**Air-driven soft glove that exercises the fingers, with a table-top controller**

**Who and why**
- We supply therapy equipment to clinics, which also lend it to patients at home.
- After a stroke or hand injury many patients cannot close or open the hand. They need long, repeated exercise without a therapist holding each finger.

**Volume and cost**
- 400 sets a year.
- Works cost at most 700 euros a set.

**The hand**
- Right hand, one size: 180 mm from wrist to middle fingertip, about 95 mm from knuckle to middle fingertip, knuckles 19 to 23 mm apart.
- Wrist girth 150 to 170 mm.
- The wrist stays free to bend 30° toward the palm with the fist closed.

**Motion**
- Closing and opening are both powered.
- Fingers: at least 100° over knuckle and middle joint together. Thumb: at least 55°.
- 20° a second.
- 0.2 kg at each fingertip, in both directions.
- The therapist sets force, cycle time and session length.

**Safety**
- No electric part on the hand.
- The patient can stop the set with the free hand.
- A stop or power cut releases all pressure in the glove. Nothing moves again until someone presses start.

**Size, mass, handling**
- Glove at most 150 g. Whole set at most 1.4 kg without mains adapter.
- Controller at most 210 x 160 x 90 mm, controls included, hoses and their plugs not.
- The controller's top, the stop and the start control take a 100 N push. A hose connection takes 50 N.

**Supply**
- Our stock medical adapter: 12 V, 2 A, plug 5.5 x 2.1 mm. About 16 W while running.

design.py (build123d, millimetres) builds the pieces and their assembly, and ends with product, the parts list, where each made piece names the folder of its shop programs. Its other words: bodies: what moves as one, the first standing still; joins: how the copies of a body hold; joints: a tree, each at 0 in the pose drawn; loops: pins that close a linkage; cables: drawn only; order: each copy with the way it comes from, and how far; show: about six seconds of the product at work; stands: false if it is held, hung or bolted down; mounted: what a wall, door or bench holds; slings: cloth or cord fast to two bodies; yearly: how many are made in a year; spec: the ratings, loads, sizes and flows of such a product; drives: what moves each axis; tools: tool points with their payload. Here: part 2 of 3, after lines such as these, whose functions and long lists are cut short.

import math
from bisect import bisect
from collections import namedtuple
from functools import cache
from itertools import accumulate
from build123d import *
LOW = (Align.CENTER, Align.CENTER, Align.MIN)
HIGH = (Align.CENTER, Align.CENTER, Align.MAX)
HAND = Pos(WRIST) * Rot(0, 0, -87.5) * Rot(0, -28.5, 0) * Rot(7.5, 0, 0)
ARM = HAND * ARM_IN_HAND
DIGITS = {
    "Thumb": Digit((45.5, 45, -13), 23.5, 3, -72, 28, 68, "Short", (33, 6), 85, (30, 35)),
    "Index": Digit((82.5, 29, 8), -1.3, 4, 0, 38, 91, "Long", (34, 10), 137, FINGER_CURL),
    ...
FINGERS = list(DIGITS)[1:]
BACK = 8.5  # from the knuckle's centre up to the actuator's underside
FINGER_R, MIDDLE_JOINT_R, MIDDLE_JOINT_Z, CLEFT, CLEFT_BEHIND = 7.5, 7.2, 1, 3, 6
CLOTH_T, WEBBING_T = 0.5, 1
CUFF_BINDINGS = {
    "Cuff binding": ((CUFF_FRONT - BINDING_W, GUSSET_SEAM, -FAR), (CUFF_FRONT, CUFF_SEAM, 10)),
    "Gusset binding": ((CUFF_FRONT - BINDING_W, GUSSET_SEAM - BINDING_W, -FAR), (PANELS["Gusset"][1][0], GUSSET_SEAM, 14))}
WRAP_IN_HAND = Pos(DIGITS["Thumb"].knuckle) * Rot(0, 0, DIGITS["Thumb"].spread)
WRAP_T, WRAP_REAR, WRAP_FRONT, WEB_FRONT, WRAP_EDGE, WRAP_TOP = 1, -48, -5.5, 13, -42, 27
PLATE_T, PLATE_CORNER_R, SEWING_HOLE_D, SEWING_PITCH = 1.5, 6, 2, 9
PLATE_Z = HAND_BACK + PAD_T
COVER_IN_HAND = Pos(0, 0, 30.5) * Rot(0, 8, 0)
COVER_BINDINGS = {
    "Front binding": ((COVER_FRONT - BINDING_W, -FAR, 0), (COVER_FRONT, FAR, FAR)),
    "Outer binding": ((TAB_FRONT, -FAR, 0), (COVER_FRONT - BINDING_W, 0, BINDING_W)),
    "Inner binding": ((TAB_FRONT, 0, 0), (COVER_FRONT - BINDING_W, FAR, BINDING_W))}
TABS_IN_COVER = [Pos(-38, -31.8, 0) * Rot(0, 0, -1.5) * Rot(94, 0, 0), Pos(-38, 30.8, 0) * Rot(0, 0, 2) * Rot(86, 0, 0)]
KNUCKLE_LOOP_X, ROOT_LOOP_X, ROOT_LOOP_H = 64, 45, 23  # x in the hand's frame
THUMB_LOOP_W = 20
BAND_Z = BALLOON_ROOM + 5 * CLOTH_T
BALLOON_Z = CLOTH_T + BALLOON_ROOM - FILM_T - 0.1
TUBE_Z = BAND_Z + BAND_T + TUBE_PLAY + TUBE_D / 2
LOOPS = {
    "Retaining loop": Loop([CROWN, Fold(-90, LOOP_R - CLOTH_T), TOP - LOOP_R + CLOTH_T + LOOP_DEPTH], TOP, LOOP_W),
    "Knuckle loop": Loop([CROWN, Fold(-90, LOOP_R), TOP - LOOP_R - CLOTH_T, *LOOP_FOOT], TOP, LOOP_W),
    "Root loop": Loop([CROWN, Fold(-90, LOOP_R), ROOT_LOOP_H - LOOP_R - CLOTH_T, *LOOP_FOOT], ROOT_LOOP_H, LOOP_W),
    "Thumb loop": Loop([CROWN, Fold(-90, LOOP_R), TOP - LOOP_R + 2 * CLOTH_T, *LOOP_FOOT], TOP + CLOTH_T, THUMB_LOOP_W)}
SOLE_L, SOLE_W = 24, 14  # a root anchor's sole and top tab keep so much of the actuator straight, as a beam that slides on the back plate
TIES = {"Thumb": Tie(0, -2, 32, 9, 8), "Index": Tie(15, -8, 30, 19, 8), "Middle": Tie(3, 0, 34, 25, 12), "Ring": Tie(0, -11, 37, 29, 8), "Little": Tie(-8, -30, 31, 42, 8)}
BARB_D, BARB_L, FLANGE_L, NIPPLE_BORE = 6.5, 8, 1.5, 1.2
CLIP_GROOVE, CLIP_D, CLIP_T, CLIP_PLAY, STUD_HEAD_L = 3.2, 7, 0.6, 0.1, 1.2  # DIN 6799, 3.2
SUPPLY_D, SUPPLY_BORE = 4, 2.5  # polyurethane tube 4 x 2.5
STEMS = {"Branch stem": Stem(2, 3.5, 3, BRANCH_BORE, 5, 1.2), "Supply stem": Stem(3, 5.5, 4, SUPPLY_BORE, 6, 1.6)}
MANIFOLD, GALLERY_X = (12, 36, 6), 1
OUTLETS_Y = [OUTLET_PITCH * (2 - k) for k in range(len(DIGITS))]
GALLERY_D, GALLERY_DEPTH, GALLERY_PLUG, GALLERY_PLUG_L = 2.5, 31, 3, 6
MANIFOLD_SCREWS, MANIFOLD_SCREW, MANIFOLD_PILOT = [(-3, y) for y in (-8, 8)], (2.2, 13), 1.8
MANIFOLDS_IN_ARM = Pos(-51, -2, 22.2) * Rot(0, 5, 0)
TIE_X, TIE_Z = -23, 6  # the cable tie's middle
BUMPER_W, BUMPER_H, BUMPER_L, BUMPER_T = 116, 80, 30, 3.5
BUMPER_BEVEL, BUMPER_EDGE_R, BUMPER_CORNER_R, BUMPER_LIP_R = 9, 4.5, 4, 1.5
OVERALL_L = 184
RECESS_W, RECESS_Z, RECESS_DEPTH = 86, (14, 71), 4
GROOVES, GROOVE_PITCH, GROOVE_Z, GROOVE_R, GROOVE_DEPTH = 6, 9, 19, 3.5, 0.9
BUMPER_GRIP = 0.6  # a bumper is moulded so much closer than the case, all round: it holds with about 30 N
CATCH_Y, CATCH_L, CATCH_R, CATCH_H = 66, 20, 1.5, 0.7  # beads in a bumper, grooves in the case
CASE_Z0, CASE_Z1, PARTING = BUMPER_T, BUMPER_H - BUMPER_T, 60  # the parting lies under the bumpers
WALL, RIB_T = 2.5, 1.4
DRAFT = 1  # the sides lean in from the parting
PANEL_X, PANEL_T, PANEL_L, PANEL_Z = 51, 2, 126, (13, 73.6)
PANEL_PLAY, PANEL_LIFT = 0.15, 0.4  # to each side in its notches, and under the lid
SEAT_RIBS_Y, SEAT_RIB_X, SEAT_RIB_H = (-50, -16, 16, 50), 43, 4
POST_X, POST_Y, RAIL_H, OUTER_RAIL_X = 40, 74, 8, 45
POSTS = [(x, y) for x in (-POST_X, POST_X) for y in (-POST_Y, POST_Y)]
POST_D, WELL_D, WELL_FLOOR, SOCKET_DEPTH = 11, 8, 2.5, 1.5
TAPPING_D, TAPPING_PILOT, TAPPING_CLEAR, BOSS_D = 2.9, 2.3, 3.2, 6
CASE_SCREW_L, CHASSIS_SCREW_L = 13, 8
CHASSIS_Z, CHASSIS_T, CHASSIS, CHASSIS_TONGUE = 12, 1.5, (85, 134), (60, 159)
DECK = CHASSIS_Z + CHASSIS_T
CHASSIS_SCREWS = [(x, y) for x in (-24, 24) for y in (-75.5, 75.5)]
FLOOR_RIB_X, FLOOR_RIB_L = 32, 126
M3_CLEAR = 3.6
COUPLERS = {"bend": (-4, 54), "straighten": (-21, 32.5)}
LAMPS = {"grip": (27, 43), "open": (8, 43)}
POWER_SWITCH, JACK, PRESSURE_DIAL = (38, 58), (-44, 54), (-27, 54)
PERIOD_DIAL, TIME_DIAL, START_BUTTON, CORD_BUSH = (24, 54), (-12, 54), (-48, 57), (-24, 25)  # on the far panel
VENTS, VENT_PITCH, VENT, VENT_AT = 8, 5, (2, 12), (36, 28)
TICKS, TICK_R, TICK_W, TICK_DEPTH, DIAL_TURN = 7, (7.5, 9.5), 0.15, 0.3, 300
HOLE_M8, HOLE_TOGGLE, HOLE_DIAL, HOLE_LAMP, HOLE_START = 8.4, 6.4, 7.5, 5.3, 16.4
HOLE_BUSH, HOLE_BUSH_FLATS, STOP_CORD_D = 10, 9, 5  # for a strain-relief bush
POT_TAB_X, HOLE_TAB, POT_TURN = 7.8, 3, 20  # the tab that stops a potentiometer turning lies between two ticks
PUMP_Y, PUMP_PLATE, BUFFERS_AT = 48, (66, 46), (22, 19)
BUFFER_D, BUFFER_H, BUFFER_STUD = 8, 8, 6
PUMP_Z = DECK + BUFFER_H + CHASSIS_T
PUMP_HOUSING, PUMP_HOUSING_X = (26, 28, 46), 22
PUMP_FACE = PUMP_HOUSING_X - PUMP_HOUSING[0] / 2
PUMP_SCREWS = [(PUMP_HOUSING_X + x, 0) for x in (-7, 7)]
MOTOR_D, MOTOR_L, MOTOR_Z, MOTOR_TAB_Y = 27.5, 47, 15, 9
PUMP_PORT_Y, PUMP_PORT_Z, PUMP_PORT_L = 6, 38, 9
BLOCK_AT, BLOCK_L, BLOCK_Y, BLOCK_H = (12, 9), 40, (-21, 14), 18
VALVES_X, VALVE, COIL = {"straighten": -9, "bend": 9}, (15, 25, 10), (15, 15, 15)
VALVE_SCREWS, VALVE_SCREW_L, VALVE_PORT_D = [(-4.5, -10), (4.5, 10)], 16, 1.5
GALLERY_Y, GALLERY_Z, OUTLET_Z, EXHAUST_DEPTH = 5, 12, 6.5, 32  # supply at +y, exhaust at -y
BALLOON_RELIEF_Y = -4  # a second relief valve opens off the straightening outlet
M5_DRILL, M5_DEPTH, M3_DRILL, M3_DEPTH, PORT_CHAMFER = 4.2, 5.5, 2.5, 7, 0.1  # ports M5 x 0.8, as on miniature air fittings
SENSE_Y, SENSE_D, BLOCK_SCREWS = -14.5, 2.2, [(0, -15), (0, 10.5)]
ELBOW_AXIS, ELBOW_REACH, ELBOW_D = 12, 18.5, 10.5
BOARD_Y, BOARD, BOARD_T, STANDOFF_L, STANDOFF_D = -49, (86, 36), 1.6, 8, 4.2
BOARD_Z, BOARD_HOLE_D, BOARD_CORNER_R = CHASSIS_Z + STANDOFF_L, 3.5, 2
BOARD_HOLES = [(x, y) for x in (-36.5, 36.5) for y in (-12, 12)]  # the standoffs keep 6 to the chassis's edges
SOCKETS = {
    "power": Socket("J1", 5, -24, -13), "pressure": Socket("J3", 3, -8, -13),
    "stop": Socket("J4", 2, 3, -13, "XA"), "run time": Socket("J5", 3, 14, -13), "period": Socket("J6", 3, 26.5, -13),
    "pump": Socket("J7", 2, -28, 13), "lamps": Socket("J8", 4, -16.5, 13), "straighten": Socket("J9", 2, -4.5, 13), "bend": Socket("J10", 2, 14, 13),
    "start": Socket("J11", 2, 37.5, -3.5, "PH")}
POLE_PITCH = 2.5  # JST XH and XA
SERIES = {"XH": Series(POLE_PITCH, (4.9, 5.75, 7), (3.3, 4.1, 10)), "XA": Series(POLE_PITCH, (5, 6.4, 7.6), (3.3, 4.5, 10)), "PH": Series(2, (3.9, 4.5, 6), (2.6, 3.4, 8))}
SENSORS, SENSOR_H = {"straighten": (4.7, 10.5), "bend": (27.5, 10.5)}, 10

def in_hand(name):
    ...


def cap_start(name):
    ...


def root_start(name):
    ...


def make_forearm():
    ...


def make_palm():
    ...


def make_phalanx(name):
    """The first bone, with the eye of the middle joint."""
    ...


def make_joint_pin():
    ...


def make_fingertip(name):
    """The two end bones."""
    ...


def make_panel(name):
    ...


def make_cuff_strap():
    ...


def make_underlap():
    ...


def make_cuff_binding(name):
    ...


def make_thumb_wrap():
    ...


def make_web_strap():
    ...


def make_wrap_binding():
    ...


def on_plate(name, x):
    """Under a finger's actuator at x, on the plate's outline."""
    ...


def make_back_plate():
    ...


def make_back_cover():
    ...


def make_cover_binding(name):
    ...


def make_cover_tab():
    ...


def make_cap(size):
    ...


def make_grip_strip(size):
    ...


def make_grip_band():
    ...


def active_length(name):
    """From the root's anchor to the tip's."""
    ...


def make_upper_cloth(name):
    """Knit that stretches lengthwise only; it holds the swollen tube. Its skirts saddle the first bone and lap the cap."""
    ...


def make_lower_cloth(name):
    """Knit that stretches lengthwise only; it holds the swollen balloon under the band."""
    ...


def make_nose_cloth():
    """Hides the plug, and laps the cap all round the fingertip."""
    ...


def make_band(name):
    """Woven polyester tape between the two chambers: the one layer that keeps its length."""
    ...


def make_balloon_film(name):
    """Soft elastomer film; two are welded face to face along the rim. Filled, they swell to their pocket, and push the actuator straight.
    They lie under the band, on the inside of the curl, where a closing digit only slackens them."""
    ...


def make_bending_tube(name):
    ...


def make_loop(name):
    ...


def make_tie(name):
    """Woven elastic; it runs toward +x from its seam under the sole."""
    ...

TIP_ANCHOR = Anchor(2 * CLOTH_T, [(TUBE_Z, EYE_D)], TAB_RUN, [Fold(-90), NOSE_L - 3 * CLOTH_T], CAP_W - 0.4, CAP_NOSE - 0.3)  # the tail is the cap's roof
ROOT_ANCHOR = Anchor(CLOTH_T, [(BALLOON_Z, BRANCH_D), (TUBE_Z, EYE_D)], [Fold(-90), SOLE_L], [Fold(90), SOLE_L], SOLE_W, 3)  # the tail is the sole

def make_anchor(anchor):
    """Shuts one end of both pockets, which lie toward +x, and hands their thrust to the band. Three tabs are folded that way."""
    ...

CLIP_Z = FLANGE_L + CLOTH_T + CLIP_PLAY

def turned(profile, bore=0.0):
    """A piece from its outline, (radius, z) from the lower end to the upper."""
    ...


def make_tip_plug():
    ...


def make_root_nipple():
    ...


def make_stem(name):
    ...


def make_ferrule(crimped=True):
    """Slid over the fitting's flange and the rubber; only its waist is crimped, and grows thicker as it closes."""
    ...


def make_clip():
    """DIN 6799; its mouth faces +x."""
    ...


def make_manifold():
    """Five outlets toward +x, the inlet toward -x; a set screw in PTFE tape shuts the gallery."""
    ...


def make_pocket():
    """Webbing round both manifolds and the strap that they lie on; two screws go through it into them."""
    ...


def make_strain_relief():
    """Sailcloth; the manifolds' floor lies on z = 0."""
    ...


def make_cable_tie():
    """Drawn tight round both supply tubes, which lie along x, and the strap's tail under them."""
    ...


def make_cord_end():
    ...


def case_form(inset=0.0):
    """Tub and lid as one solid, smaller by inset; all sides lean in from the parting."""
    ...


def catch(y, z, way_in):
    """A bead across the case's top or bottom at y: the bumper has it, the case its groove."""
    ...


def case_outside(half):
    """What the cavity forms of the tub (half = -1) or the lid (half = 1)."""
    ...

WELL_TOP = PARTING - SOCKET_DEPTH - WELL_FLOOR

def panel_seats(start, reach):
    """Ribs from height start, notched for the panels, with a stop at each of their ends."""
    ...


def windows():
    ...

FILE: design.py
def make_tub():
    floor = CASE_Z0 + WALL
    with BuildPart() as room:
        add(case_form(WALL))
        with BuildSketch(Plane.XY.offset(PARTING)):
            with Locations(*POSTS):
                Circle(POST_D / 2)
        extrude(amount=CASE_Z0 - PARTING, taper=-DRAFT / 2, mode=Mode.SUBTRACT)
    with BuildPart() as tub:
        add(case_outside(-1))
        add(room.part, mode=Mode.SUBTRACT)
        add(windows() - case_form(WALL + 0.5), mode=Mode.SUBTRACT)
        add(panel_seats(PANEL_Z[0] + SEAT_RIB_H, -PANEL_Z[0]))
        with BuildSketch(Plane.XY.offset(CHASSIS_Z)):
            with Locations(*CHASSIS_SCREWS):
                Circle(BOSS_D / 2)
            with Locations((FLOOR_RIB_X, 0), (-FLOOR_RIB_X, 0)):
                Rectangle(RIB_T, FLOOR_RIB_L)
        extrude(amount=floor - CHASSIS_Z, taper=-DRAFT)
        with Locations(*[(x, y, CHASSIS_Z) for x, y in CHASSIS_SCREWS]):
            Cylinder(TAPPING_PILOT / 2, CHASSIS_SCREW_L - CHASSIS_T + 0.5, align=HIGH, mode=Mode.SUBTRACT)
        with Locations(*[(x, y, PARTING) for x, y in POSTS]):
            Cylinder(BOSS_D / 2 + PANEL_PLAY, SOCKET_DEPTH, align=HIGH, mode=Mode.SUBTRACT)
            Cylinder(TAPPING_CLEAR / 2, SOCKET_DEPTH + WELL_FLOOR + 1, align=HIGH, mode=Mode.SUBTRACT)
    return tub.part


def make_lid():
    ceiling, foot = CASE_Z1 - WALL, PARTING - SOCKET_DEPTH
    with BuildPart() as lid:
        add(case_outside(1))
        add(case_form(WALL), mode=Mode.SUBTRACT)
        add(windows(), mode=Mode.SUBTRACT)
        add(panel_seats(PANEL_Z[1] - SEAT_RIB_H, 2 * SEAT_RIB_H))
        with BuildSketch(Plane.XY.offset(ceiling - RAIL_H)):  # rails from boss to boss and along the panels, for a hand that leans on the lid
            for x, length in ((POST_X, 2 * POST_Y), (OUTER_RAIL_X, PANEL_L + 2)):
                with GridLocations(2 * x, 0, 2, 1):
                    Rectangle(RIB_T, length)
        extrude(amount=RAIL_H + 0.5, taper=-DRAFT / 2)
        with BuildSketch(Plane.XY.offset(foot)):  # bosses that enter the posts and locate the lid
            with Locations(*POSTS):
                Circle(BOSS_D / 2)
        extrude(amount=ceiling - foot, taper=-DRAFT / 2)
        with Locations(*[(x, y, foot) for x, y in POSTS]):
            Cone(TAPPING_PILOT / 2 + 0.05, TAPPING_PILOT / 2 - 0.1, ceiling - foot + 0.5, align=LOW, mode=Mode.SUBTRACT)
    return lid.part


def bumper_outside():
    """The near bumper before it is hollowed."""
    end = Plane.XZ.offset(OVERALL_L / 2)
    off = GROOVE_R - GROOVE_DEPTH
    x, y, r = BUMPER_W / 2 + off, -OVERALL_L / 2 - off, BUMPER_CORNER_R + off
    with BuildPart() as groove:
        with BuildLine() as path:
            FilletPolyline((x, y + BUMPER_L + 2 * off), (x, y), (x - r - 2, y), radius=r)
        with BuildSketch(Plane.XZ.offset(-(path.line @ 0).Y)):
            with Locations((x, 0)):
                Circle(GROOVE_R)
        sweep()
        mirror(about=Plane.YZ)
    with BuildPart() as bumper:
        with BuildSketch(end) as outline:
            Rectangle(BUMPER_W, BUMPER_H, align=(Align.CENTER, Align.MIN))
            chamfer(outline.vertices().group_by(Axis.Y)[0], BUMPER_BEVEL)
            fillet(outline.vertices(), BUMPER_EDGE_R)
        extrude(amount=-BUMPER_L)
        fillet(bumper.faces().sort_by(Axis.Y)[0].edges(), BUMPER_CORNER_R)
        fillet(bumper.faces().sort_by(Axis.Y)[-1].edges(), BUMPER_LIP_R)
        with BuildSketch(end):
            with Locations((0, sum(RECESS_Z) / 2)):
                RectangleRounded(RECESS_W, RECESS_Z[1] - RECESS_Z[0], 2.5)
        extrude(amount=-RECESS_DEPTH, taper=5, mode=Mode.SUBTRACT)
        with Locations(*[(0, 0, GROOVE_Z + k * GROOVE_PITCH) for k in range(GROOVES)]):
            add(groove.part, mode=Mode.SUBTRACT)
    return bumper.part


def make_bumper():
    with BuildPart() as bumper:
        add(bumper_outside())
        room = case_form(BUMPER_GRIP).moved(Pos(0, -BUMPER_GRIP, 0))
        add(room - catch(-CATCH_Y, CASE_Z0 + BUMPER_GRIP, 1) - catch(-CATCH_Y, CASE_Z1 - BUMPER_GRIP, -1), mode=Mode.SUBTRACT)
    return bumper.part


# ---------------------------------------------------------------- flat pieces: the underside on z = 0
def on_connector_panel(y, z):
    """A panel is drawn as seen from outside."""
    return -y, z


def plate_outline(size, holes, centre=(0, 0), corner=2):
    with BuildSketch() as outline:
        with Locations(centre):
            RectangleRounded(*size, corner)
        for at, d in holes:
            with Locations(at):
                Circle(d / 2, mode=Mode.SUBTRACT)
    return outline.sketch


PANEL_SIZE, PANEL_MIDDLE = (PANEL_L, PANEL_Z[1] - PANEL_Z[0]), (0, sum(PANEL_Z) / 2)
TICK_ANGLES = [90 + DIAL_TURN * (k / (TICKS - 1) - 0.5) for k in range(TICKS)]
DIALS_ON = {"Connector panel": [on_connector_panel(*PRESSURE_DIAL)], "Setting panel": [PERIOD_DIAL, TIME_DIAL]}


def bush_section(play=0.0):
    with BuildSketch() as hole:
        Circle(HOLE_BUSH / 2 - play)
        Rectangle(2 * HOLE_BUSH, HOLE_BUSH_FLATS - 2 * play, mode=Mode.INTERSECT)
    return hole.sketch


def panel_outline(name):
    tab = Vector(POT_TAB_X, 0).rotate(Axis.Z, POT_TURN)
    holes = [hole for at in DIALS_ON[name] for hole in ((at, HOLE_DIAL), (Vector(at) + tab, HOLE_TAB))]
    if name == "Connector panel":
        holes += [(on_connector_panel(*at), HOLE_M8) for at in (*COUPLERS.values(), JACK)]
        holes += [(on_connector_panel(*at), HOLE_LAMP) for at in LAMPS.values()]
        return plate_outline(PANEL_SIZE, [*holes, (on_connector_panel(*POWER_SWITCH), HOLE_TOGGLE)], PANEL_MIDDLE)
    with BuildSketch() as outline:
        add(plate_outline(PANEL_SIZE, [*holes, (START_BUTTON, HOLE_START)], PANEL_MIDDLE))
        with Locations(CORD_BUSH):
            add(bush_section(), mode=Mode.SUBTRACT)
        with Locations(VENT_AT):  # the pump draws its air here
            with GridLocations(VENT_PITCH, 0, VENTS, 1):
                SlotOverall(VENT[1], VENT[0], rotation=90, mode=Mode.SUBTRACT)
    return outline.sketch


def make_side_panel(name):
    with BuildPart() as panel:
        extrude(panel_outline(name), PANEL_T)
        with BuildSketch(Plane.XY.offset(PANEL_T)):
            with Locations(*DIALS_ON[name]):
                with Locations(*[Rot(0, 0, angle) * Pos(sum(TICK_R) / 2, 0) for angle in TICK_ANGLES]):
                    Rectangle(TICK_R[1] - TICK_R[0], TICK_W)
        extrude(amount=-TICK_DEPTH, mode=Mode.SUBTRACT)
    return panel.part


BUFFERS = [(x * BUFFERS_AT[0], y * BUFFERS_AT[1]) for x in (-1, 1) for y in (-1, 1)]
STANDOFFS = [(x, BOARD_Y + y) for x, y in BOARD_HOLES]


def chassis_outline(standoff_d=STANDOFF_D):
    clear = [*CHASSIS_SCREWS, *((x, PUMP_Y + y) for x, y in BUFFERS), *((BLOCK_AT[0] + x, BLOCK_AT[1] + y) for x, y in BLOCK_SCREWS)]
    with BuildSketch() as outline:
        Rectangle(*CHASSIS)
        Rectangle(*CHASSIS_TONGUE)
        fillet(outline.vertices(), 2)
        with Locations(*clear):
            Circle(M3_CLEAR / 2, mode=Mode.SUBTRACT)
        with Locations(*STANDOFFS):
            Circle(standoff_d / 2, mode=Mode.SUBTRACT)
    return outline.sketch


def make_chassis():
    with BuildPart() as chassis:
        extrude(chassis_outline(), CHASSIS_T)
    return chassis.part


def pump_plate_outline():
    return plate_outline(PUMP_PLATE, [(at, M3_CLEAR) for at in BUFFERS + PUMP_SCREWS])


def make_pump_plate():
    with BuildPart() as plate:
        extrude(pump_plate_outline(), CHASSIS_T)
    return plate.part


def make_board():
    with BuildPart() as board:
        extrude(plate_outline(BOARD, [(at, BOARD_HOLE_D) for at in BOARD_HOLES], corner=BOARD_CORNER_R), BOARD_T)
    return board.part


# ---------------------------------------------------------------- valve block
Bore = namedtuple("Bore", "face at d depth thread thread_depth", defaults=(0, 0))
FACING = {"+Z": Rot(0, 0, 0), "-Z": Rot(180, 0, 0), "+X": Rot(0, 90, 0), "-X": Rot(0, -90, 0), "+Y": Rot(-90, 0, 0), "-Y": Rot(90, 0, 0)}
BLOCK_BORES = [
    Bore("+X", (BLOCK_L / 2, GALLERY_Y, GALLERY_Z), M5_DRILL, BLOCK_L / 2 + 2, 5, M5_DEPTH),  # supply gallery, drilled from both ends: relief valve
    Bore("-X", (-BLOCK_L / 2, GALLERY_Y, GALLERY_Z), M5_DRILL, BLOCK_L / 2 + 2, 5, M5_DEPTH),  # check valve
    Bore("+X", (BLOCK_L / 2, -GALLERY_Y, GALLERY_Z), M5_DRILL, EXHAUST_DEPTH, 5, M5_DEPTH),  # exhaust gallery: silencer
    *(Bore("-Y", (x, BLOCK_Y[0], OUTLET_Z), M5_DRILL, 1 - BLOCK_Y[0], 5, M5_DEPTH) for x in VALVES_X.values()),
    Bore("-X", (-BLOCK_L / 2, BALLOON_RELIEF_Y, OUTLET_Z), M5_DRILL, BLOCK_L / 2 + VALVES_X["straighten"], 5, M5_DEPTH),
    *(Bore("+Z", (x, y, BLOCK_H), VALVE_PORT_D, BLOCK_H - z) for x in VALVES_X.values() for y, z in ((GALLERY_Y, GALLERY_Z), (-GALLERY_Y, GALLERY_Z), (0, OUTLET_Z))),
    *(Bore("+Z", (x, SENSE_Y, BLOCK_H), SENSE_D, BLOCK_H - OUTLET_Z) for x in VALVES_X.values()),
    *(Bore("+Z", (x + dx, dy, BLOCK_H), M3_DRILL, M3_DEPTH + 1.5, 3, M3_DEPTH) for x in VALVES_X.values() for dx, dy in VALVE_SCREWS),
    *(Bore("-Z", (x, y, 0), M3_DRILL, M3_DEPTH, 3, M3_DEPTH - 1.5) for x, y in BLOCK_SCREWS)]


def make_valve_block():
    with BuildPart() as block:
        with Locations((0, sum(BLOCK_Y) / 2, 0)):
            Box(BLOCK_L, BLOCK_Y[1] - BLOCK_Y[0], BLOCK_H, align=LOW)
        for bore in BLOCK_BORES:
            with Locations(Pos(bore.at) * FACING[bore.face]):
                Cylinder(bore.d / 2, bore.depth, align=HIGH, mode=Mode.SUBTRACT)
                if bore.thread:
                    Cylinder(bore.thread / 2, bore.thread_depth, align=HIGH, mode=Mode.SUBTRACT)
    return block.part


# ---------------------------------------------------------------- bought units: axis z, the seat on z = 0
# Catalogue sizes
def hexagon(across, height, z=0.0):
    with BuildPart() as prism:
        with BuildSketch(Plane.XY.offset(z)):
            RegularPolygon(across / 2, 6, major_radius=False)
        extrude(amount=height)
    return prism.part


def stepped(steps, z=0.0, bore=0.0):
    """Round steps (diameter, length), upward from z."""
    profile = []
    for d, length in steps:
        profile += [(d / 2, z), (d / 2, z + length)]
        z += length
    return turned(profile, bore)

def make_pump():
    """DC motor, eccentric housing and valve head; motor and ports point to -x."""
    with BuildPart() as pump:
        with Locations((PUMP_HOUSING_X, 0, 0)):
            Box(*PUMP_HOUSING, align=LOW)
        fillet(pump.edges().filter_by(Axis.Z), 2)
        with Locations(*[(PUMP_HOUSING_X + x, y, PUMP_HOUSING[2]) for x in (-9, 9) for y in (-10, 10)]):
            Cylinder(2, 1.5, align=LOW)  # the head's screws
        with Locations(Pos(PUMP_FACE, 0, MOTOR_Z) * FACING["-X"]):
            add(stepped([(MOTOR_D - 4, 1), (MOTOR_D, MOTOR_L - 1), (10, 2.5)]))
        with Locations(*[(PUMP_FACE - MOTOR_L - 2.5, y, MOTOR_Z) for y in (MOTOR_TAB_Y, -MOTOR_TAB_Y)]):
            Box(5, 2.8, 0.5)
        with Locations(*[Pos(PUMP_FACE, y, PUMP_PORT_Z) * FACING["-X"] for y in (PUMP_PORT_Y, -PUMP_PORT_Y)]):
            add(stepped([(6, 2), (3, PUMP_PORT_L - 2)], bore=2))
        with Locations(*[(x, y, 0) for x, y in PUMP_SCREWS]):
            Cylinder(1.5, 6, align=LOW, mode=Mode.SUBTRACT)
    return pump.part


def make_filter():
    with BuildPart() as intake:
        add(stepped([(5, 7), (11, 12)]))
        Cylinder(1.48, 8, align=LOW, mode=Mode.SUBTRACT)
    return intake.part


def make_buffer():
    return stepped([(3, BUFFER_STUD), (BUFFER_D, BUFFER_H), (3, BUFFER_STUD)], -BUFFER_STUD)


def make_valve():
    """3/2 valve, normally shut, with its gasket; supply, outlet and exhaust open in its sole."""
    with BuildPart() as valve:
        Box(*VALVE, align=LOW)
        with Locations((0, 0, VALVE[2])):
            Box(COIL[0], COIL[1] - 1.5, COIL[2], align=LOW)
        with Locations(*[(x, 0, VALVE[2] + COIL[2]) for x in (-POLE_PITCH / 2, POLE_PITCH / 2)]):
            Cylinder(0.5, 2, align=LOW)
        with Locations(*[(0, y, 0) for y in (-GALLERY_Y, 0, GALLERY_Y)]):
            Cylinder(VALVE_PORT_D / 2, 2, align=LOW, mode=Mode.SUBTRACT)
        with Locations(*VALVE_SCREWS):
            Cylinder(1.6, VALVE[2], align=LOW, mode=Mode.SUBTRACT)
    return valve.part


def m5_fitting(steps, bore):
    """A stud M5 x 4 and a hexagon of 8, with round steps on top."""
    with BuildPart() as fitting:
        add(stepped([(5, 4), (7, 3), *steps], -4))
        add(hexagon(8, 3))
        Cylinder(bore / 2, 2 * sum(length for d, length in steps) + 6, mode=Mode.SUBTRACT)
    return fitting.part


CHECK_VALVE_STEPS = [(7.5, 7), (2.9, 6)]


def make_check_valve():
    return m5_fitting(CHECK_VALVE_STEPS, 1.8)


def make_relief_valve():
    return m5_fitting([(7.6, 7), (5, 3)], 1.8)


def make_silencer():
    return m5_fitting([(6.5, 6)], 2.5)


def make_elbow():
    """The tube goes in from +x."""
    with BuildPart() as elbow:
        add(stepped([(5, 4), (7, 4), (ELBOW_D, ELBOW_AXIS - 4)], -4))
        add(hexagon(8, 4))
        with Locations(Pos(0, 0, ELBOW_AXIS) * FACING["+X"]):
            add(stepped([(ELBOW_D - 0.2, ELBOW_REACH + 2), (6, 1.1), (8, 1.1)], -4.2))
            with Locations((0, 0, ELBOW_REACH)):
                Cylinder(SUPPLY_D / 2 + 0.1, 15, align=HIGH, mode=Mode.SUBTRACT)
            Cylinder(SUPPLY_BORE / 2, ELBOW_REACH, align=LOW, mode=Mode.SUBTRACT)
        Cylinder(SUPPLY_BORE / 2, 2 * ELBOW_AXIS, mode=Mode.SUBTRACT)
    return elbow.part


COUPLER_TAIL, COUPLER_THREAD_L, COUPLER_FLANGE, COUPLER_COLLAR, COUPLER_OUT = 16, 9, 4, 6, 42
COUPLER_MOUTH = COUPLER_FLANGE + COUPLER_COLLAR
NOSES = {"bend": (6, 9), "straighten": (7, 6)}  # diameter, length: one plug is too thick for the other socket, and one too long to latch


def make_coupler_socket(circuit):
    d, length = NOSES[circuit]
    with BuildPart() as socket:
        add(stepped([(2.9, COUPLER_TAIL - COUPLER_THREAD_L), (8, COUPLER_THREAD_L), (9, COUPLER_MOUTH)], -COUPLER_TAIL))
        add(hexagon(11, COUPLER_FLANGE))
        with Locations((0, 0, COUPLER_MOUTH)):
            Cylinder(d / 2, length + 1, align=HIGH, mode=Mode.SUBTRACT)
        Hole(1)
    return socket.part


def make_coupler_collar():
    return stepped([(12, COUPLER_COLLAR)], COUPLER_FLANGE, 8.96)


def make_coupler_plug(circuit):
    """Open on the glove's side: pulling it frees the hand."""
    with BuildPart() as plug:
        add(stepped([NOSES[circuit], (10, 2), (12, 9), (11, 2), (12, 9), (7, 10)], COUPLER_MOUTH - NOSES[circuit][1]))
        add(hexagon(8, 7, COUPLER_OUT - 8))
        Hole(1.25)
        with Locations((0, 0, COUPLER_OUT)):
            Cylinder(SUPPLY_D / 2 + 0.05, 8, align=HIGH, mode=Mode.SUBTRACT)
    return plug.part


MARKER_L = 16


def make_marker():
    return stepped([(7, MARKER_L)], -MARKER_L / 2, SUPPLY_D)


JACK_TAGS, JACK_DEPTH = (-2.4, 2.4), 13


def make_jack():
    """Barrel socket 5.5 x 2.1, M8 x 1."""
    with BuildPart() as jack:
        add(stepped([(6.5, 1), (8, 8), (10, 2)], -9))
        with Locations(*[(x, 0, -JACK_DEPTH) for x in JACK_TAGS]):
            Box(0.5, 2, 4, align=LOW)
        with Locations((0, 0, -7)):
            Cylinder(2.85, 9, align=LOW, mode=Mode.SUBTRACT)
            Cylinder(1, 8, align=LOW)
    return jack.part


LAMP_LEGS, LAMP_LEG_L = (-1.25, 1.25), 4


def make_lamp():
    with BuildPart() as lamp:
        add(stepped([(5.8, 1), (5, 7.6)]))
        fillet(lamp.edges().sort_by(Axis.Z)[-1], 2.45)
        with Locations(*[(x, 0, 0) for x in LAMP_LEGS]):
            Box(0.5, 0.5, LAMP_LEG_L, align=HIGH)
    return lamp.part


# The power switch and the dials seat on the panel's back.
TOGGLE_TAGS, TOGGLE_DEPTH, TOGGLE_PIVOT, TOGGLE_TILT = (-4.7, 0), 13.9, 6.9, 12.5


def make_toggle_case():
    with BuildPart() as case:
        Box(13.2, 7.9, 9.7, align=HIGH)
        Cylinder(3, 9, align=LOW)
        with Locations((0, 0, 4.5)):
            Cylinder(2.21, 5, align=LOW, mode=Mode.SUBTRACT)
        with Locations(*[(x, 0, -TOGGLE_DEPTH) for x in TOGGLE_TAGS]):
            Box(0.8, 2, 4.2, align=LOW)
    return case.part


def make_toggle_lever():
    with BuildPart() as lever:
        Sphere(2.16)
        Cone(1, 1.3, 12.6, align=LOW)
        fillet(lever.edges().sort_by(Axis.Z)[-1], 1.1)
    return lever.part


POT_LUGS, POT_REACH, POT_LUG_Z, POT_SHAFT_L, POT_SPLINES, KNOB_Z = (-5, 0, 5), 16.5, -3.8, 15, 18, 5.5


def make_potentiometer():
    with BuildPart() as pot:
        add(stepped([(16.5, 8.5), (7, 7)], -8.5))
        with Locations((0, 0, POT_LUG_Z + 0.5)):
            Box(14, POT_REACH - 4, 1.4, align=(Align.CENTER, Align.MAX, Align.MIN))
        with Locations(*[(x, 0, POT_LUG_Z) for x in POT_LUGS]):
            Box(2.2, POT_REACH + 1, 0.5, align=(Align.CENTER, Align.MAX, Align.MIN))
        with Locations((POT_TAB_X, 0, 0.5)):
            Box(0.9, 2.4, 2)
        with Locations((0, 0, -1.5)):
            Cylinder(3.06, 9, align=LOW, mode=Mode.SUBTRACT)
    return pot.part


def make_pot_shaft():
    """Split and knurled for a push-on knob."""
    with BuildPart() as shaft:
        add(stepped([(6, POT_SHAFT_L + 1.4)], -1.4))
        with Locations((0, 0, POT_SHAFT_L)):
            Box(1, 7, 7, align=HIGH, mode=Mode.SUBTRACT)
            with PolarLocations(3, POT_SPLINES):
                Box(0.5, 0.4, 7, align=HIGH, mode=Mode.SUBTRACT)
    return shaft.part


def make_knob():
    with BuildPart() as knob:
        add(stepped([(13, 15)]))
        chamfer(knob.edges().sort_by(Axis.Z)[-1], 0.8)
        with Locations((0, 0, 3)):
            with PolarLocations(6.75, 15, 12):
                Cylinder(0.8, 12, align=LOW, mode=Mode.SUBTRACT)
        Cylinder(5.2, 1.6, align=LOW, mode=Mode.SUBTRACT)
        Cylinder(5.97 / 2, 12, align=LOW, mode=Mode.SUBTRACT)
        with Locations((0, 3.25, 15)):
            Box(1.2, 3.9, 0.8, mode=Mode.SUBTRACT)  # the pointer
    return knob.part


START_TAGS, START_DEPTH, START_TRAVEL = (-4, 4), 33, 2.5


def make_start_body():
    """Seats on the panel's front."""
    with BuildPart() as start:
        add(stepped([(14, 11), (16, 15), (18, 2)], -26))
        with Locations((0, 0, -6)):
            Cylinder(6.05, 8, align=LOW, mode=Mode.SUBTRACT)
        with Locations(*[(x, 0, -START_DEPTH) for x in START_TAGS]):
            Box(0.5, 2.8, 7, align=LOW)
    return start.part


def make_start_button():
    return stepped([(12, 5.3)], -3)


# The stop stands on the table, on a cord that reaches the wearer's free hand
STOP_CASE, STOP_NECK, STOP_HEAD, STOP_STEM = (56, 32), (28, 6), (40, 12), (20, 17)  # diameter, height
STOP_TRAVEL, STOP_CORD_Z, STOP_GLAND_L = 5, 8, 38
STOP_TOP = STOP_CASE[1] + STOP_NECK[1]


def make_stop_body():
    """The cord leaves toward +x."""
    with BuildPart() as stop:
        add(stepped([STOP_CASE]))
        fillet(stop.edges().sort_by(Axis.Z)[-1], 5)
        add(stepped([STOP_NECK], STOP_CASE[1]))
        with Locations(Pos(0, 0, STOP_CORD_Z) * FACING["+X"]):
            Cylinder(STOP_CORD_D, STOP_GLAND_L, align=LOW)
            with Locations((0, 0, STOP_GLAND_L)):
                Cylinder(STOP_CORD_D / 2, STOP_GLAND_L / 2, align=HIGH, mode=Mode.SUBTRACT)
        with Locations((0, 0, STOP_TOP)):
            Cylinder(STOP_STEM[0] / 2 + 0.1, STOP_STEM[1] + 1, align=HIGH, mode=Mode.SUBTRACT)
    return stop.part


def make_stop_button():
    with BuildPart() as mushroom:
        add(stepped([STOP_STEM, STOP_HEAD], STOP_TOP + STOP_TRAVEL - STOP_STEM[1]))
        fillet(mushroom.edges().sort_by(Axis.Z)[-1], 8)
    return mushroom.part


BUSH_HEAD, BUSH_TAIL = (13, 5.6), 8.4


def make_cord_bush():
    """Seats on the panel's front, and snaps behind it; its halves grip the cord."""
    with BuildPart() as bush:
        with Locations((0, 0, -BUSH_TAIL)):
            Cone(HOLE_BUSH / 2 - 0.9, HOLE_BUSH / 2 + 0.5, BUSH_TAIL - PANEL_T - 0.1, align=LOW)
        Box(2 * HOLE_BUSH, HOLE_BUSH_FLATS - 0.2, 2 * BUSH_TAIL, mode=Mode.INTERSECT)
        extrude(bush_section(0.1), -PANEL_T - 0.1)
        add(stepped([BUSH_HEAD]))
        fillet(bush.edges().sort_by(Axis.Z)[-1], 0.8)
        Hole(STOP_CORD_D / 2)
    return bush.part


def make_socket(poles, series="XH"):
    """JST header with its keyed plug."""
    pitch, header, plug = SERIES[series]
    with BuildPart() as socket:
        for ends, depth, height in (header, plug):
            Box(pitch * (poles - 1) + ends, depth, height, align=LOW)
    return socket.part


def make_sensor():
    with BuildPart() as sensor:
        Box(7, 7, 3.5, align=LOW)
        add(stepped([(2.6, SENSOR_H - 3.5)], 3.5, 1))
    return sensor.part


def make_screw(d, length, head=5.6, high=2.4):
    """Pan head with a cross recess."""
    with BuildPart() as screw:
        add(stepped([(d, length), (head, high)], -length))
        fillet(screw.edges().sort_by(Axis.Z)[-1], high / 2)
        chamfer(screw.edges().sort_by(Axis.Z)[0], 0.35)
        with Locations((0, 0, high)):
            Box(d, 0.7, high + 0.2, mode=Mode.SUBTRACT)
            Box(0.7, d, high + 0.2, mode=Mode.SUBTRACT)
    return screw.part


def make_nut(d, across, height):
    with BuildPart() as nut:
        add(hexagon(across, height))
        Hole(d / 2)
    return nut.part


def make_lock_nut():
    """ISO 10511 M3, with a nylon ring."""
    with BuildPart() as nut:
        add(hexagon(5.5, 2.4))
        add(stepped([(5.2, 1.6)], 2.4))
        Hole(1.5)
    return nut.part


def make_standoff():
    return stepped([(STANDOFF_D, STANDOFF_L)], bore=3)


def make_set_screw():
    """ISO 4026, flat point."""
    with BuildPart() as screw:
        Cylinder(GALLERY_PLUG / 2, GALLERY_PLUG_L, align=HIGH)
        chamfer(screw.edges().sort_by(Axis.Z)[0], 0.35)
        with BuildSketch():
            RegularPolygon(0.75, 6, major_radius=False)
        extrude(amount=-1.2, mode=Mode.SUBTRACT)
    return screw.part


# ---------------------------------------------------------------- places on the glove
FORWARD, BACKWARD, OVER = Rot(0, 90, 0), Rot(0, -90, 0), Rot(180, 0, 0)


def digit(name):
    return HAND * in_hand(name)


def root(name):
    return digit(name) * Pos(root_start(name), 0, BACK)


def mouth(name):
    return digit(name) * Pos(cap_start(name), 0, BACK)


def with_cap(size):
    return [name for name, d in DIGITS.items() if d.cap == size]


def tie_at(name):
    return root(name) * Pos(SOLE_L + CLOTH_T, 0, -2 * CLOTH_T) * Rot(0, 0, 180 + TIES[name].turn)


def band_at(name):
    return root(name) * Pos(0, 0, BAND_Z)


def films_at(name):
    return [root(name) * Pos(0, 0, BALLOON_Z) * side for side in (OVER, Rot())]


def tube_at(name):
    return root(name) * Pos(FLANGE_L, 0, TUBE_Z)


NIPPLES = [tube_at(name) * BACKWARD for name in DIGITS]
PLUGS = [tube_at(name) * Pos(d.tube, 0, 0) * FORWARD for name, d in DIGITS.items()]
CLIPS = [place * Pos(0, 0, CLIP_Z) * Rot(0, 0, turn) for places, turn in ((NIPPLES, 180), (PLUGS, 0)) for place in places]  # mouths down
TIP_ANCHORS = [root(name) * Pos(active_length(name), 0, 0) * Rot(0, 0, 180) for name in DIGITS]
NOSE_CLOTHS = [root(name) * Pos(active_length(name) + CLOTH_T, 0, 0) for name in DIGITS]
BALLOON_NECKS = [root(name) * Pos(0, 0, BALLOON_Z) * BACKWARD for name in DIGITS]
KNUCKLE_LOOPS = [digit(name) * Pos(KNUCKLE_LOOP_X - DIGITS[name].knuckle[0], 0, BACK) for name in FINGERS]
ROOT_LOOPS = [HAND * Pos(0, 0, PLATE_Z + PLATE_T + CLOTH_T) * on_plate(name, ROOT_LOOP_X) for name in FINGERS]
THUMB_LOOP_AT = digit("Thumb") * Pos(WRAP_FRONT - CLOTH_T - THUMB_LOOP_W, 0, BACK)
COVER, WRAP = HAND * COVER_IN_HAND, HAND * WRAP_IN_HAND

# The lower manifold feeds the balloons, the upper one, turned over, the bending tubes.
STACK = ARM * MANIFOLDS_IN_ARM
MANIFOLDS = [STACK * Pos(0, 0, MANIFOLD[2] / 2), STACK * Pos(0, 0, 1.5 * MANIFOLD[2]) * OVER]
OUTLETS = [m * Pos(MANIFOLD[0] / 2, side * y, 0) * FORWARD for m, side in zip(MANIFOLDS, (1, -1)) for y in OUTLETS_Y]
INLETS = [m * Pos(-MANIFOLD[0] / 2, 0, 0) * BACKWARD for m in MANIFOLDS]
GALLERY_PLUGS = [m * Pos(GALLERY_X, MANIFOLD[1] / 2, 0) * Rot(-90, 0, 0) for m in MANIFOLDS]
POCKET_AT = STACK * Pos(0, 0, 2 * MANIFOLD[2])

# ---------------------------------------------------------------- places in the controller
def near(at, z=0.0, turn=0.0):
    """On the connector panel, z outward from its back."""
    return NEAR_PANEL * Pos(*on_connector_panel(*at), z) * Rot(0, 0, turn)


def far(at, z=0.0):
    return FAR_PANEL * Pos(*at, z)


NEAR_PANEL = Plane((PANEL_T - PANEL_X, 0, 0), x_dir=(0, -1, 0), z_dir=(-1, 0, 0)).location
FAR_PANEL = Plane((PANEL_X - PANEL_T, 0, 0), x_dir=(0, 1, 0), z_dir=(1, 0, 0)).location
COUPLERS_AT = {name: near(at, PANEL_T) for name, at in COUPLERS.items()}
JACK_AT, TOGGLE_AT, START_AT, BUSH_AT = near(JACK, PANEL_T), near(POWER_SWITCH, turn=90), far(START_BUTTON, PANEL_T), far(CORD_BUSH, PANEL_T)
STOP_AT = Pos(30, 145, 0) * Rot(0, 0, 45)
LEVER_AT = TOGGLE_AT * Pos(0, 0, TOGGLE_PIVOT) * Rot(0, TOGGLE_TILT, 0)
LAMPS_AT = [near(at, -1) for at in LAMPS.values()]
DIALS = [near(PRESSURE_DIAL), far(TIME_DIAL), far(PERIOD_DIAL)]
POTS = {name: at * Rot(0, 0, POT_TURN) for name, at in zip(("pressure", "run time", "period"), DIALS)}

PUMP = Pos(0, PUMP_Y, PUMP_Z)
PUMP_INLET, PUMP_OUTLET = (PUMP * Pos(PUMP_FACE - 2, y, PUMP_PORT_Z) * FACING["-X"] for y in (PUMP_PORT_Y, -PUMP_PORT_Y))
BUFFER_FEET = [Pos(x, PUMP_Y + y, DECK) for x, y in BUFFERS]
BUFFER_NUTS = [foot * Pos(0, 0, -CHASSIS_T) * OVER for foot in BUFFER_FEET] + [PUMP * Pos(x, y, 0) for x, y in BUFFERS]

BLOCK = Pos(*BLOCK_AT, DECK)
RELIEF_AT, CHECK_AT, SILENCER_AT, *OUTLET_PORTS, BALLOON_RELIEF_AT = (BLOCK * Pos(bore.at) * FACING[bore.face] for bore in BLOCK_BORES[:6])
ELBOWS = {"straighten": OUTLET_PORTS[0] * Rot(0, 0, 155), "bend": OUTLET_PORTS[1] * Rot(0, 0, 90)}
VALVES = {name: BLOCK * Pos(x, 0, BLOCK_H) for name, x in VALVES_X.items()}
SENSE_STEMS = [valve * Pos(0, SENSE_Y, 0) for valve in VALVES.values()]

BOARD_TOP = Pos(0, BOARD_Y, BOARD_Z + BOARD_T)
SHORT_SCREWS = [
    *(PUMP * Pos(x, y, -CHASSIS_T) * OVER for x, y in PUMP_SCREWS), *(BLOCK * Pos(x, y, -CHASSIS_T) * OVER for x, y in BLOCK_SCREWS),
    *(BOARD_TOP * Pos(x, y, 0) for x, y in BOARD_HOLES)]


def sockets_with(poles):
    return [name for name, socket in SOCKETS.items() if (socket.poles, socket.series) == (poles, "XH")]


def socket_at(name):
    return BOARD_TOP * Pos(SOCKETS[name].x, SOCKETS[name].y, 0)


# The supply tubes leave the wrist, loop beside the elbow and pass behind the hand.
SUPPLY_WAY = [(-468, -149, 76), (-501, -84, 102), (-470, -54, 100), (-416, -42, 94), (-272, -40, 39), (-150, -21, 39)]
MARKER_FROM, MARKER_TO = Vector(-128, -14, 41), Vector(-100, -4, COUPLERS["bend"][1])
MARKER_AT = Plane((MARKER_FROM + MARKER_TO) / 2, z_dir=MARKER_TO - MARKER_FROM).location
CORD_WAY = [Vector(-471, -171, 72), Vector(-483, -168, 68), Vector(-491, -167, 60)]
CORD_END_AT = Plane(CORD_WAY[2], x_dir=CORD_WAY[2] - CORD_WAY[1], z_dir=(CORD_WAY[2] - CORD_WAY[1]).cross(Vector(0, 0, 1))).location


if __name__ == "__main__":
    bumper, buffer, valve, elbow, sensor, lamp = make_bumper(), make_buffer(), make_valve(), make_elbow(), make_sensor(), make_lamp()
    pot, pot_shaft, knob, standoff = make_potentiometer(), make_pot_shaft(), make_knob(), make_standoff()
    header = {poles: make_socket(poles) for poles in (2, 3, 4, 5)}
    case_screw, chassis_screw = make_screw(TAPPING_D, CASE_SCREW_L, 5.5), make_screw(TAPPING_D, CHASSIS_SCREW_L, 5.5)
    short_screw, valve_screw = make_screw(3, 6), make_screw(3, VALVE_SCREW_L)
    lock_nut, m7_nut, m8_nut = make_lock_nut(), make_nut(7, 10, 2), make_nut(8, 10, 2)
    tab, manifold, manifold_screw = make_cover_tab(), make_manifold(), make_screw(*MANIFOLD_SCREW, 4.2, 1.8)
    cap_loop, knuckle_loop, root_loop = make_loop("Retaining loop"), make_loop("Knuckle loop"), make_loop("Root loop")
    root_anchor, tip_anchor, nose = make_anchor(ROOT_ANCHOR), make_anchor(TIP_ANCHOR), make_nose_cloth()
    nipple, plug, ferrule, clip, set_screw = make_root_nipple(), make_tip_plug(), make_ferrule(), make_clip(), make_set_screw()
    branch_stem, supply_stem = make_stem("Branch stem"), make_stem("Supply stem")
    long_cap, short_cap = make_cap("Long"), make_cap("Short")
    joint_pin = make_joint_pin()
    long_strip, short_strip, grip_band = make_grip_strip("Long"), make_grip_strip("Short"), make_grip_band()
    film = {name: make_balloon_film(name) for name in DIGITS}
    assembly = Compound(children=[
        # case
        Pos() * make_tub(),  # Tub-1
        Pos() * make_lid(),  # Lid-1
        *[Rot(0, 0, angle) * bumper for angle in (0, 180)],  # Bumper
        *[Pos(x, y, WELL_TOP) * OVER * case_screw for x, y in POSTS],  # Case screw
        NEAR_PANEL * make_side_panel("Connector panel"),  # Connector panel-1
        FAR_PANEL * make_side_panel("Setting panel"),  # Setting panel-1
        # on the panels
        COUPLERS_AT["bend"] * make_coupler_socket("bend"),  # Coupler socket-1
        COUPLERS_AT["bend"] * make_coupler_collar(),  # Coupler collar-1
        COUPLERS_AT["bend"] * make_coupler_plug("bend"),  # Coupler plug-1
        COUPLERS_AT["straighten"] * make_coupler_socket("straighten"),  # Keyed coupler socket-1
        COUPLERS_AT["straighten"] * make_coupler_collar(),  # Keyed coupler collar-1
        COUPLERS_AT["straighten"] * make_coupler_plug("straighten"),  # Keyed coupler plug-1
        JACK_AT * make_jack(),  # Jack-1
        near(JACK) * OVER * Rot(0, 0, 30) * make_nut(8, 13, 4),  # Jack nut-1
        *[near(at) * OVER * m8_nut for at in COUPLERS.values()],  # Coupler nut
        TOGGLE_AT * make_toggle_case(),  # Power switch-1
        LEVER_AT * make_toggle_lever(),  # Power switch lever-1
        TOGGLE_AT * Pos(0, 0, PANEL_T) * make_nut(6, 8, 2),  # Power switch nut-1
        LAMPS_AT[0] * lamp,  # Grip lamp-1
        LAMPS_AT[1] * lamp,  # Open lamp-1
        *[place * pot for place in POTS.values()],  # Potentiometer
        *[place * pot_shaft for place in POTS.values()],  # Potentiometer shaft
        *[place * Pos(0, 0, PANEL_T) * m7_nut for place in DIALS],  # Potentiometer nut
        *[place * Pos(0, 0, KNOB_Z) * knob for place in DIALS],  # Knob
        START_AT * make_start_body(),  # Start switch-1
        START_AT * make_start_button(),  # Start button-1
        far(START_BUTTON) * OVER * make_nut(16, 18, 3),  # Start switch nut-1
        BUSH_AT * make_cord_bush(),  # Cord bush-1
        # on its cord
        STOP_AT * make_stop_body(),  # Stop switch-1
        STOP_AT * make_stop_button(),  # Stop button-1
        # chassis and pump
        Pos(0, 0, CHASSIS_Z) * make_chassis(),  # Chassis-1
        *[Pos(x, y, DECK) * chassis_screw for x, y in CHASSIS_SCREWS],  # Chassis screw
        *[place * buffer for place in BUFFER_FEET],  # Rubber buffer
        *[place * lock_nut for place in BUFFER_NUTS],  # Buffer nut
        PUMP * Pos(0, 0, -CHASSIS_T) * make_pump_plate(),  # Pump plate-1
        PUMP * make_pump(),  # Pump-1
        PUMP_INLET * make_filter(),  # Intake filter-1
        *[place * short_screw for place in SHORT_SCREWS],  # Short screw
        # valves
        BLOCK * make_valve_block(),  # Valve block-1
        *[place * valve for place in VALVES.values()],  # Solenoid valve
        *[place * Pos(x, y, VALVE[2]) * valve_screw for place in VALVES.values() for x, y in VALVE_SCREWS],  # Valve screw
        CHECK_AT * make_check_valve(),  # Check valve-1
        RELIEF_AT * make_relief_valve(),  # Relief valve-1
        BALLOON_RELIEF_AT * make_relief_valve(),  # Balloon relief valve-1
        SILENCER_AT * make_silencer(),  # Silencer-1
        *[place * elbow for place in ELBOWS.values()],  # Elbow
        # board
        *[Pos(x, y, CHASSIS_Z) * standoff for x, y in STANDOFFS],  # Standoff
        Pos(0, BOARD_Y, BOARD_Z) * make_board(),  # Board-1
        *[socket_at(name) * header[2] for name in sockets_with(2)],  # Two-pole connector
        *[socket_at(name) * header[3] for name in sockets_with(3)],  # Three-pole connector
        *[socket_at(name) * header[4] for name in sockets_with(4)],  # Four-pole connector
        socket_at("power") * header[5],  # Five-pole connector-1
        socket_at("stop") * make_socket(2, "XA"),  # XA connector-1
        socket_at("start") * make_socket(2, "PH"),  # PH connector-1
        *[BOARD_TOP * Pos(x, y, 0) * sensor for x, y in SENSORS.values()],  # Pressure sensor
        # on tube and cord
        MARKER_AT * make_marker(),  # Marker sleeve-1
        CORD_END_AT * make_cord_end(),  # Cord end-1
        # cuff, lining and cover
        ARM * make_panel("Outer cuff"),  # Outer cuff-1
        ARM * make_panel("Inner cuff"),  # Inner cuff-1
        ARM * make_panel("Wrist lining"),  # Wrist lining-1
        ARM * make_panel("Lining"),  # Lining-1
        ARM * make_panel("Gusset"),  # Gusset-1
        ARM * make_cuff_strap(),  # Cuff strap-1
        ARM * make_underlap(),  # Underlap-1
        ARM * make_cuff_binding("Cuff binding"),  # Cuff binding-1
        ARM * make_cuff_binding("Gusset binding"),  # Gusset binding-1
        WRAP * make_thumb_wrap(),  # Thumb wrap-1
        WRAP * make_web_strap(),  # Web strap-1
        WRAP * make_wrap_binding(),  # Wrap binding-1
        HAND * Pos(0, 0, PLATE_Z) * make_back_plate(),  # Back plate-1
        COVER * make_back_cover(),  # Back cover-1
        COVER * make_cover_binding("Front binding"),  # Front binding-1
        COVER * make_cover_binding("Outer binding"),  # Outer binding-1
        COVER * make_cover_binding("Inner binding"),  # Inner binding-1
        *[COVER * place * tab for place in TABS_IN_COVER],  # Cover tab
        # manifolds
        *[place * manifold for place in MANIFOLDS],  # Manifold
        *[place * set_screw for place in GALLERY_PLUGS],  # Gallery plug
        *[place * supply_stem for place in INLETS],  # Supply stem
        *[place * branch_stem for place in OUTLETS + SENSE_STEMS],  # Branch stem
        POCKET_AT * make_pocket(),  # Manifold pocket-1
        *[POCKET_AT * Pos(x, y, WEBBING_T) * manifold_screw for x, y in MANIFOLD_SCREWS],  # Manifold screw
        STACK * make_strain_relief(),  # Strain relief-1
        STACK * Pos(TIE_X, 0, TIE_Z) * make_cable_tie(),  # Cable tie-1
        # what all digits share
        *[place * nipple for place in NIPPLES],  # Root nipple
        *[place * plug for place in PLUGS],  # Tip plug
        *[place * Pos(0, 0, FLANGE_L) * ferrule for place in NIPPLES + PLUGS],  # Ferrule
        *[root(name) * root_anchor for name in DIGITS],  # Root anchor
        *[place * tip_anchor for place in TIP_ANCHORS],  # Tip anchor
        *[place * clip for place in CLIPS],  # Clip
        *[place * nose for place in NOSE_CLOTHS],  # Nose cloth
        *[mouth(name) * cap_loop for name in DIGITS],  # Retaining loop
        *[place * knuckle_loop for place in KNUCKLE_LOOPS],  # Knuckle loop
        *[place * root_loop for place in ROOT_LOOPS],  # Root loop
        THUMB_LOOP_AT * make_loop("Thumb loop"),  # Thumb loop-1
        *[mouth(name) * long_cap for name in with_cap("Long")],  # Long cap
        *[mouth(name) * short_cap for name in with_cap("Short")],  # Short cap
        *[mouth(name) * long_strip for name in with_cap("Long")],  # Long grip strip
        *[mouth(name) * short_strip for name in with_cap("Short")],  # Short grip strip
        *[mouth(name) * grip_band for name in DIGITS],  # Grip band
        # thumb
        tie_at("Thumb") * make_tie("Thumb"),  # Thumb tie-1
        root("Thumb") * make_lower_cloth("Thumb"),  # Thumb lower cloth-1
        *[place * film["Thumb"] for place in films_at("Thumb")],  # Thumb balloon film
        band_at("Thumb") * make_band("Thumb"),  # Thumb band-1
        tube_at("Thumb") * make_bending_tube("Thumb"),  # Thumb tube-1
        root("Thumb") * make_upper_cloth("Thumb"),  # Thumb upper cloth-1
        # index finger
        tie_at("Index") * make_tie("Index"),  # Index tie-1

        root("Index") * make_lower_cloth("Index"),  # Index lower cloth-1
        *[place * film["Index"] for place in films_at("Index")],  # Index balloon film
        band_at("Index") * make_band("Index"),  # Index band-1
        tube_at("Index") * make_bending_tube("Index"),  # Index tube-1
        root("Index") * make_upper_cloth("Index"),  # Index upper cloth-1
        # middle finger
        tie_at("Middle") * make_tie("Middle"),  # Middle tie-1
        root("Middle") * make_lower_cloth("Middle"),  # Middle lower cloth-1
        *[place * film["Middle"] for place in films_at("Middle")],  # Middle balloon film
        band_at("Middle") * make_band("Middle"),  # Middle band-1
        tube_at("Middle") * make_bending_tube("Middle"),  # Middle tube-1
        root("Middle") * make_upper_cloth("Middle"),  # Middle upper cloth-1
        # ring finger
        tie_at("Ring") * make_tie("Ring"),  # Ring tie-1
        root("Ring") * make_lower_cloth("Ring"),  # Ring lower cloth-1
        *[place * film["Ring"] for place in films_at("Ring")],  # Ring balloon film
        band_at("Ring") * make_band("Ring"),  # Ring band-1
        tube_at("Ring") * make_bending_tube("Ring"),  # Ring tube-1
        root("Ring") * make_upper_cloth("Ring"),  # Ring upper cloth-1
        # little finger
        tie_at("Little") * make_tie("Little"),  # Little tie-1
        root("Little") * make_lower_cloth("Little"),  # Little lower cloth-1
        *[place * film["Little"] for place in films_at("Little")],  # Little balloon film
        band_at("Little") * make_band("Little"),  # Little band-1
        tube_at("Little") * make_bending_tube("Little"),  # Little tube-1
        root("Little") * make_upper_cloth("Little"),  # Little upper cloth-1
        # the hand that wears it
        ARM * make_forearm(),  # Forearm-1
        HAND * make_palm(),  # Palm-1
        *[digit(name) * Pos(d.first, 0, MIDDLE_JOINT_Z) * joint_pin for name, d in DIGITS.items()],  # Joint pin
        digit("Thumb") * make_phalanx("Thumb"),  # Thumb phalanx-1
        digit("Thumb") * make_fingertip("Thumb"),  # Thumb fingertip-1
        digit("Index") * make_phalanx("Index"),  # Index phalanx-1
        digit("Index") * make_fingertip("Index"),  # Index fingertip-1
        digit("Middle") * make_phalanx("Middle"),  # Middle phalanx-1
        digit("Middle") * make_fingertip("Middle"),  # Middle fingertip-1
        digit("Ring") * make_phalanx("Ring"),  # Ring phalanx-1
        digit("Ring") * make_fingertip("Ring"),  # Ring fingertip-1
        digit("Little") * make_phalanx("Little"),  # Little phalanx-1
        digit("Little") * make_fingertip("Little"),  # Little fingertip-1
    ])


# ---------------------------------------------------------------- the product: helpers
def spot(place, x=0.0, y=0.0, z=0.0):
    return [round(v, 3) for v in (place * Pos(x, y, z)).position]


def way(place, x=0.0, y=0.0, z=0.0):
    return [round(v, 5) for v in (place * Pos(x, y, z)).position - place.position]


def made(name, material, finish, **more):
    return {name: {"folder": name.lower().replace(" ", "_"), "material": material, "finish": finish, **more}}


def copies(name, count):
    return [f"{name}-{k + 1}" for k in range(count)]


def put(names, direction, travel):
    return {"put": [names] if isinstance(names, str) else list(names), "from": direction, "travel": travel}


# ---------------------------------------------------------------- the product: glove
BLACK_CLOTH, CUFF_CLOTH, GRIP_CLOTH = "#1d1d20 fabric", "#222229 fabric", "#62646c fabric"
LAYERS = ("tie", "lower cloth", "balloon film", "band", "upper cloth")
HAND_GRAMS = {"Forearm": 520, "Palm": 200, "Joint pin": 0.1, **{f"{name} {bone}": 6 for name in DIGITS for bone in ("phalanx", "fingertip")}}

glove_pieces = {}
for name in ("Outer cuff", "Inner cuff", "Cuff strap", "Cover tab"):
    glove_pieces |= made(name, "fabric", CUFF_CLOTH)
for name in ("Wrist lining", "Lining", "Gusset", "Underlap", "Back cover", "Thumb wrap", "Web strap", "Wrap binding", "Manifold pocket", "Strain relief", "Root anchor", "Tip anchor",
             "Nose cloth", "Long cap", "Short cap", *CUFF_BINDINGS, *COVER_BINDINGS, *LOOPS, *(f"{name} {layer}" for name in DIGITS for layer in LAYERS)):
    glove_pieces |= made(name, "fabric", BLACK_CLOTH)
for name in ("Long grip strip", "Short grip strip", "Grip band"):
    glove_pieces |= made(name, "fabric", GRIP_CLOTH)
for name in DIGITS:
    glove_pieces |= made(f"{name} tube", "rubber NR", "#b5763a rubber")
for name in ("Manifold", "Root nipple", "Tip plug"):
    glove_pieces |= made(name, "acetal (POM)", "black plastic")
for name in STEMS:
    glove_pieces |= made(name, "brass C360", "brass")
glove_pieces |= made("Ferrule", "aluminium 6061-T4", "aluminium", set=True) | made("Back plate", "aluminium 5052-H32", "#1b1b1e paint")
glove_pieces |= {
    "Gallery plug": {"bought": f"ISO4026 M{GALLERY_PLUG}x{GALLERY_PLUG_L}"}, "Clip": {"bought": f"DIN6799 {CLIP_GROOVE}"},
    "Manifold screw": {"bought": "TAPPING {}x{}".format(*MANIFOLD_SCREW)},
    "Cable tie": {"bought": "cable tie 2.5 x 100, nylon, 80 N", "finish": "black plastic", "material": "PA6", "grams": 0.3, "flexible": True}}
glove_pieces |= {name: {"bought": "jointed dummy hand with forearm", "prop": True, "finish": "#e6b7a0 plastic", "grams": grams} for name, grams in HAND_GRAMS.items()}


def parts_of(name):
    """The copies that belong to one digit, by what they do."""
    d, k = DIGITS[name], list(DIGITS).index(name) + 1
    own = {word: f"{name} {word}-1" for word in (*LAYERS, "tube", "phalanx", "fingertip")}
    cap = with_cap(d.cap).index(name) + 1
    return own | {
        "top film": f"{name} balloon film-2", "anchor": f"Root anchor-{k}", "nipple": f"Root nipple-{k}", "plug": f"Tip plug-{k}",
        "root ferrule": f"Ferrule-{k}", "tip ferrule": f"Ferrule-{k + len(DIGITS)}", "root clip": f"Clip-{k}", "tip clip": f"Clip-{k + len(DIGITS)}",
        "tip anchor": f"Tip anchor-{k}", "nose": f"Nose cloth-{k}", "cap": f"{d.cap} cap-{cap}", "strip": f"{d.cap} grip strip-{cap}", "grip band": f"Grip band-{k}",
        "cap loop": f"Retaining loop-{k}", "joint pin": f"Joint pin-{k}", "knuckle loop": f"Knuckle loop-{k - 1}", "root loop": f"Root loop-{k - 1}"}


PARTS = {name: parts_of(name) for name in DIGITS}
FOLDING = {name: [p[word] for word in ("lower cloth", "balloon film", "top film", "band", "upper cloth")] for name, p in PARTS.items()}
AT_ROOT = ("anchor", "nipple", "root ferrule", "root clip", "tie", "tube")
AT_TIP = ("cap", "strip", "grip band", "cap loop", "nose", "tip anchor", "plug", "tip ferrule", "tip clip", "fingertip", "joint pin")
DIGIT_JOINS = [
    ("strip", "cap", "sew"), ("grip band", "cap", "sew"), ("nose", "cap", "sew"), ("tip anchor", "nose", "sew"), ("cap loop", "upper cloth", "sew"), ("cap loop", "grip band", "sew"),
    ("cap", "fingertip", "rests"),  # the stretch of the mesh holds it on the finger, and the tie's pull draws it further on
    ("upper cloth", "cap", "sew"), ("band", "upper cloth", "sew"), ("band", "lower cloth", "sew"), ("tie", "anchor", "sew"),
    *((layer, end, "sew") for layer in ("upper cloth", "band", "lower cloth") for end in ("anchor", "tip anchor")),
    ("top film", "balloon film", "weld"), ("balloon film", "lower cloth", "sew"),  # at its two ends only
    ("root clip", "nipple", "snap"), ("tip clip", "plug", "snap"),
    ("root ferrule", "nipple", "crimp"), ("root ferrule", "tube", "crimp"), ("nipple", "tube", "crimp"),  # one crimp grips all three
    ("tip ferrule", "plug", "crimp"), ("tip ferrule", "tube", "crimp"), ("plug", "tube", "crimp")]
TIED_TO = {"Thumb": "Inner cuff-1", "Index": "Inner cuff-1", "Middle": "Inner cuff-1", "Ring": "Outer cuff-1", "Little": "Outer cuff-1"}
OUTLET_STEMS = copies("Branch stem", len(OUTLETS))
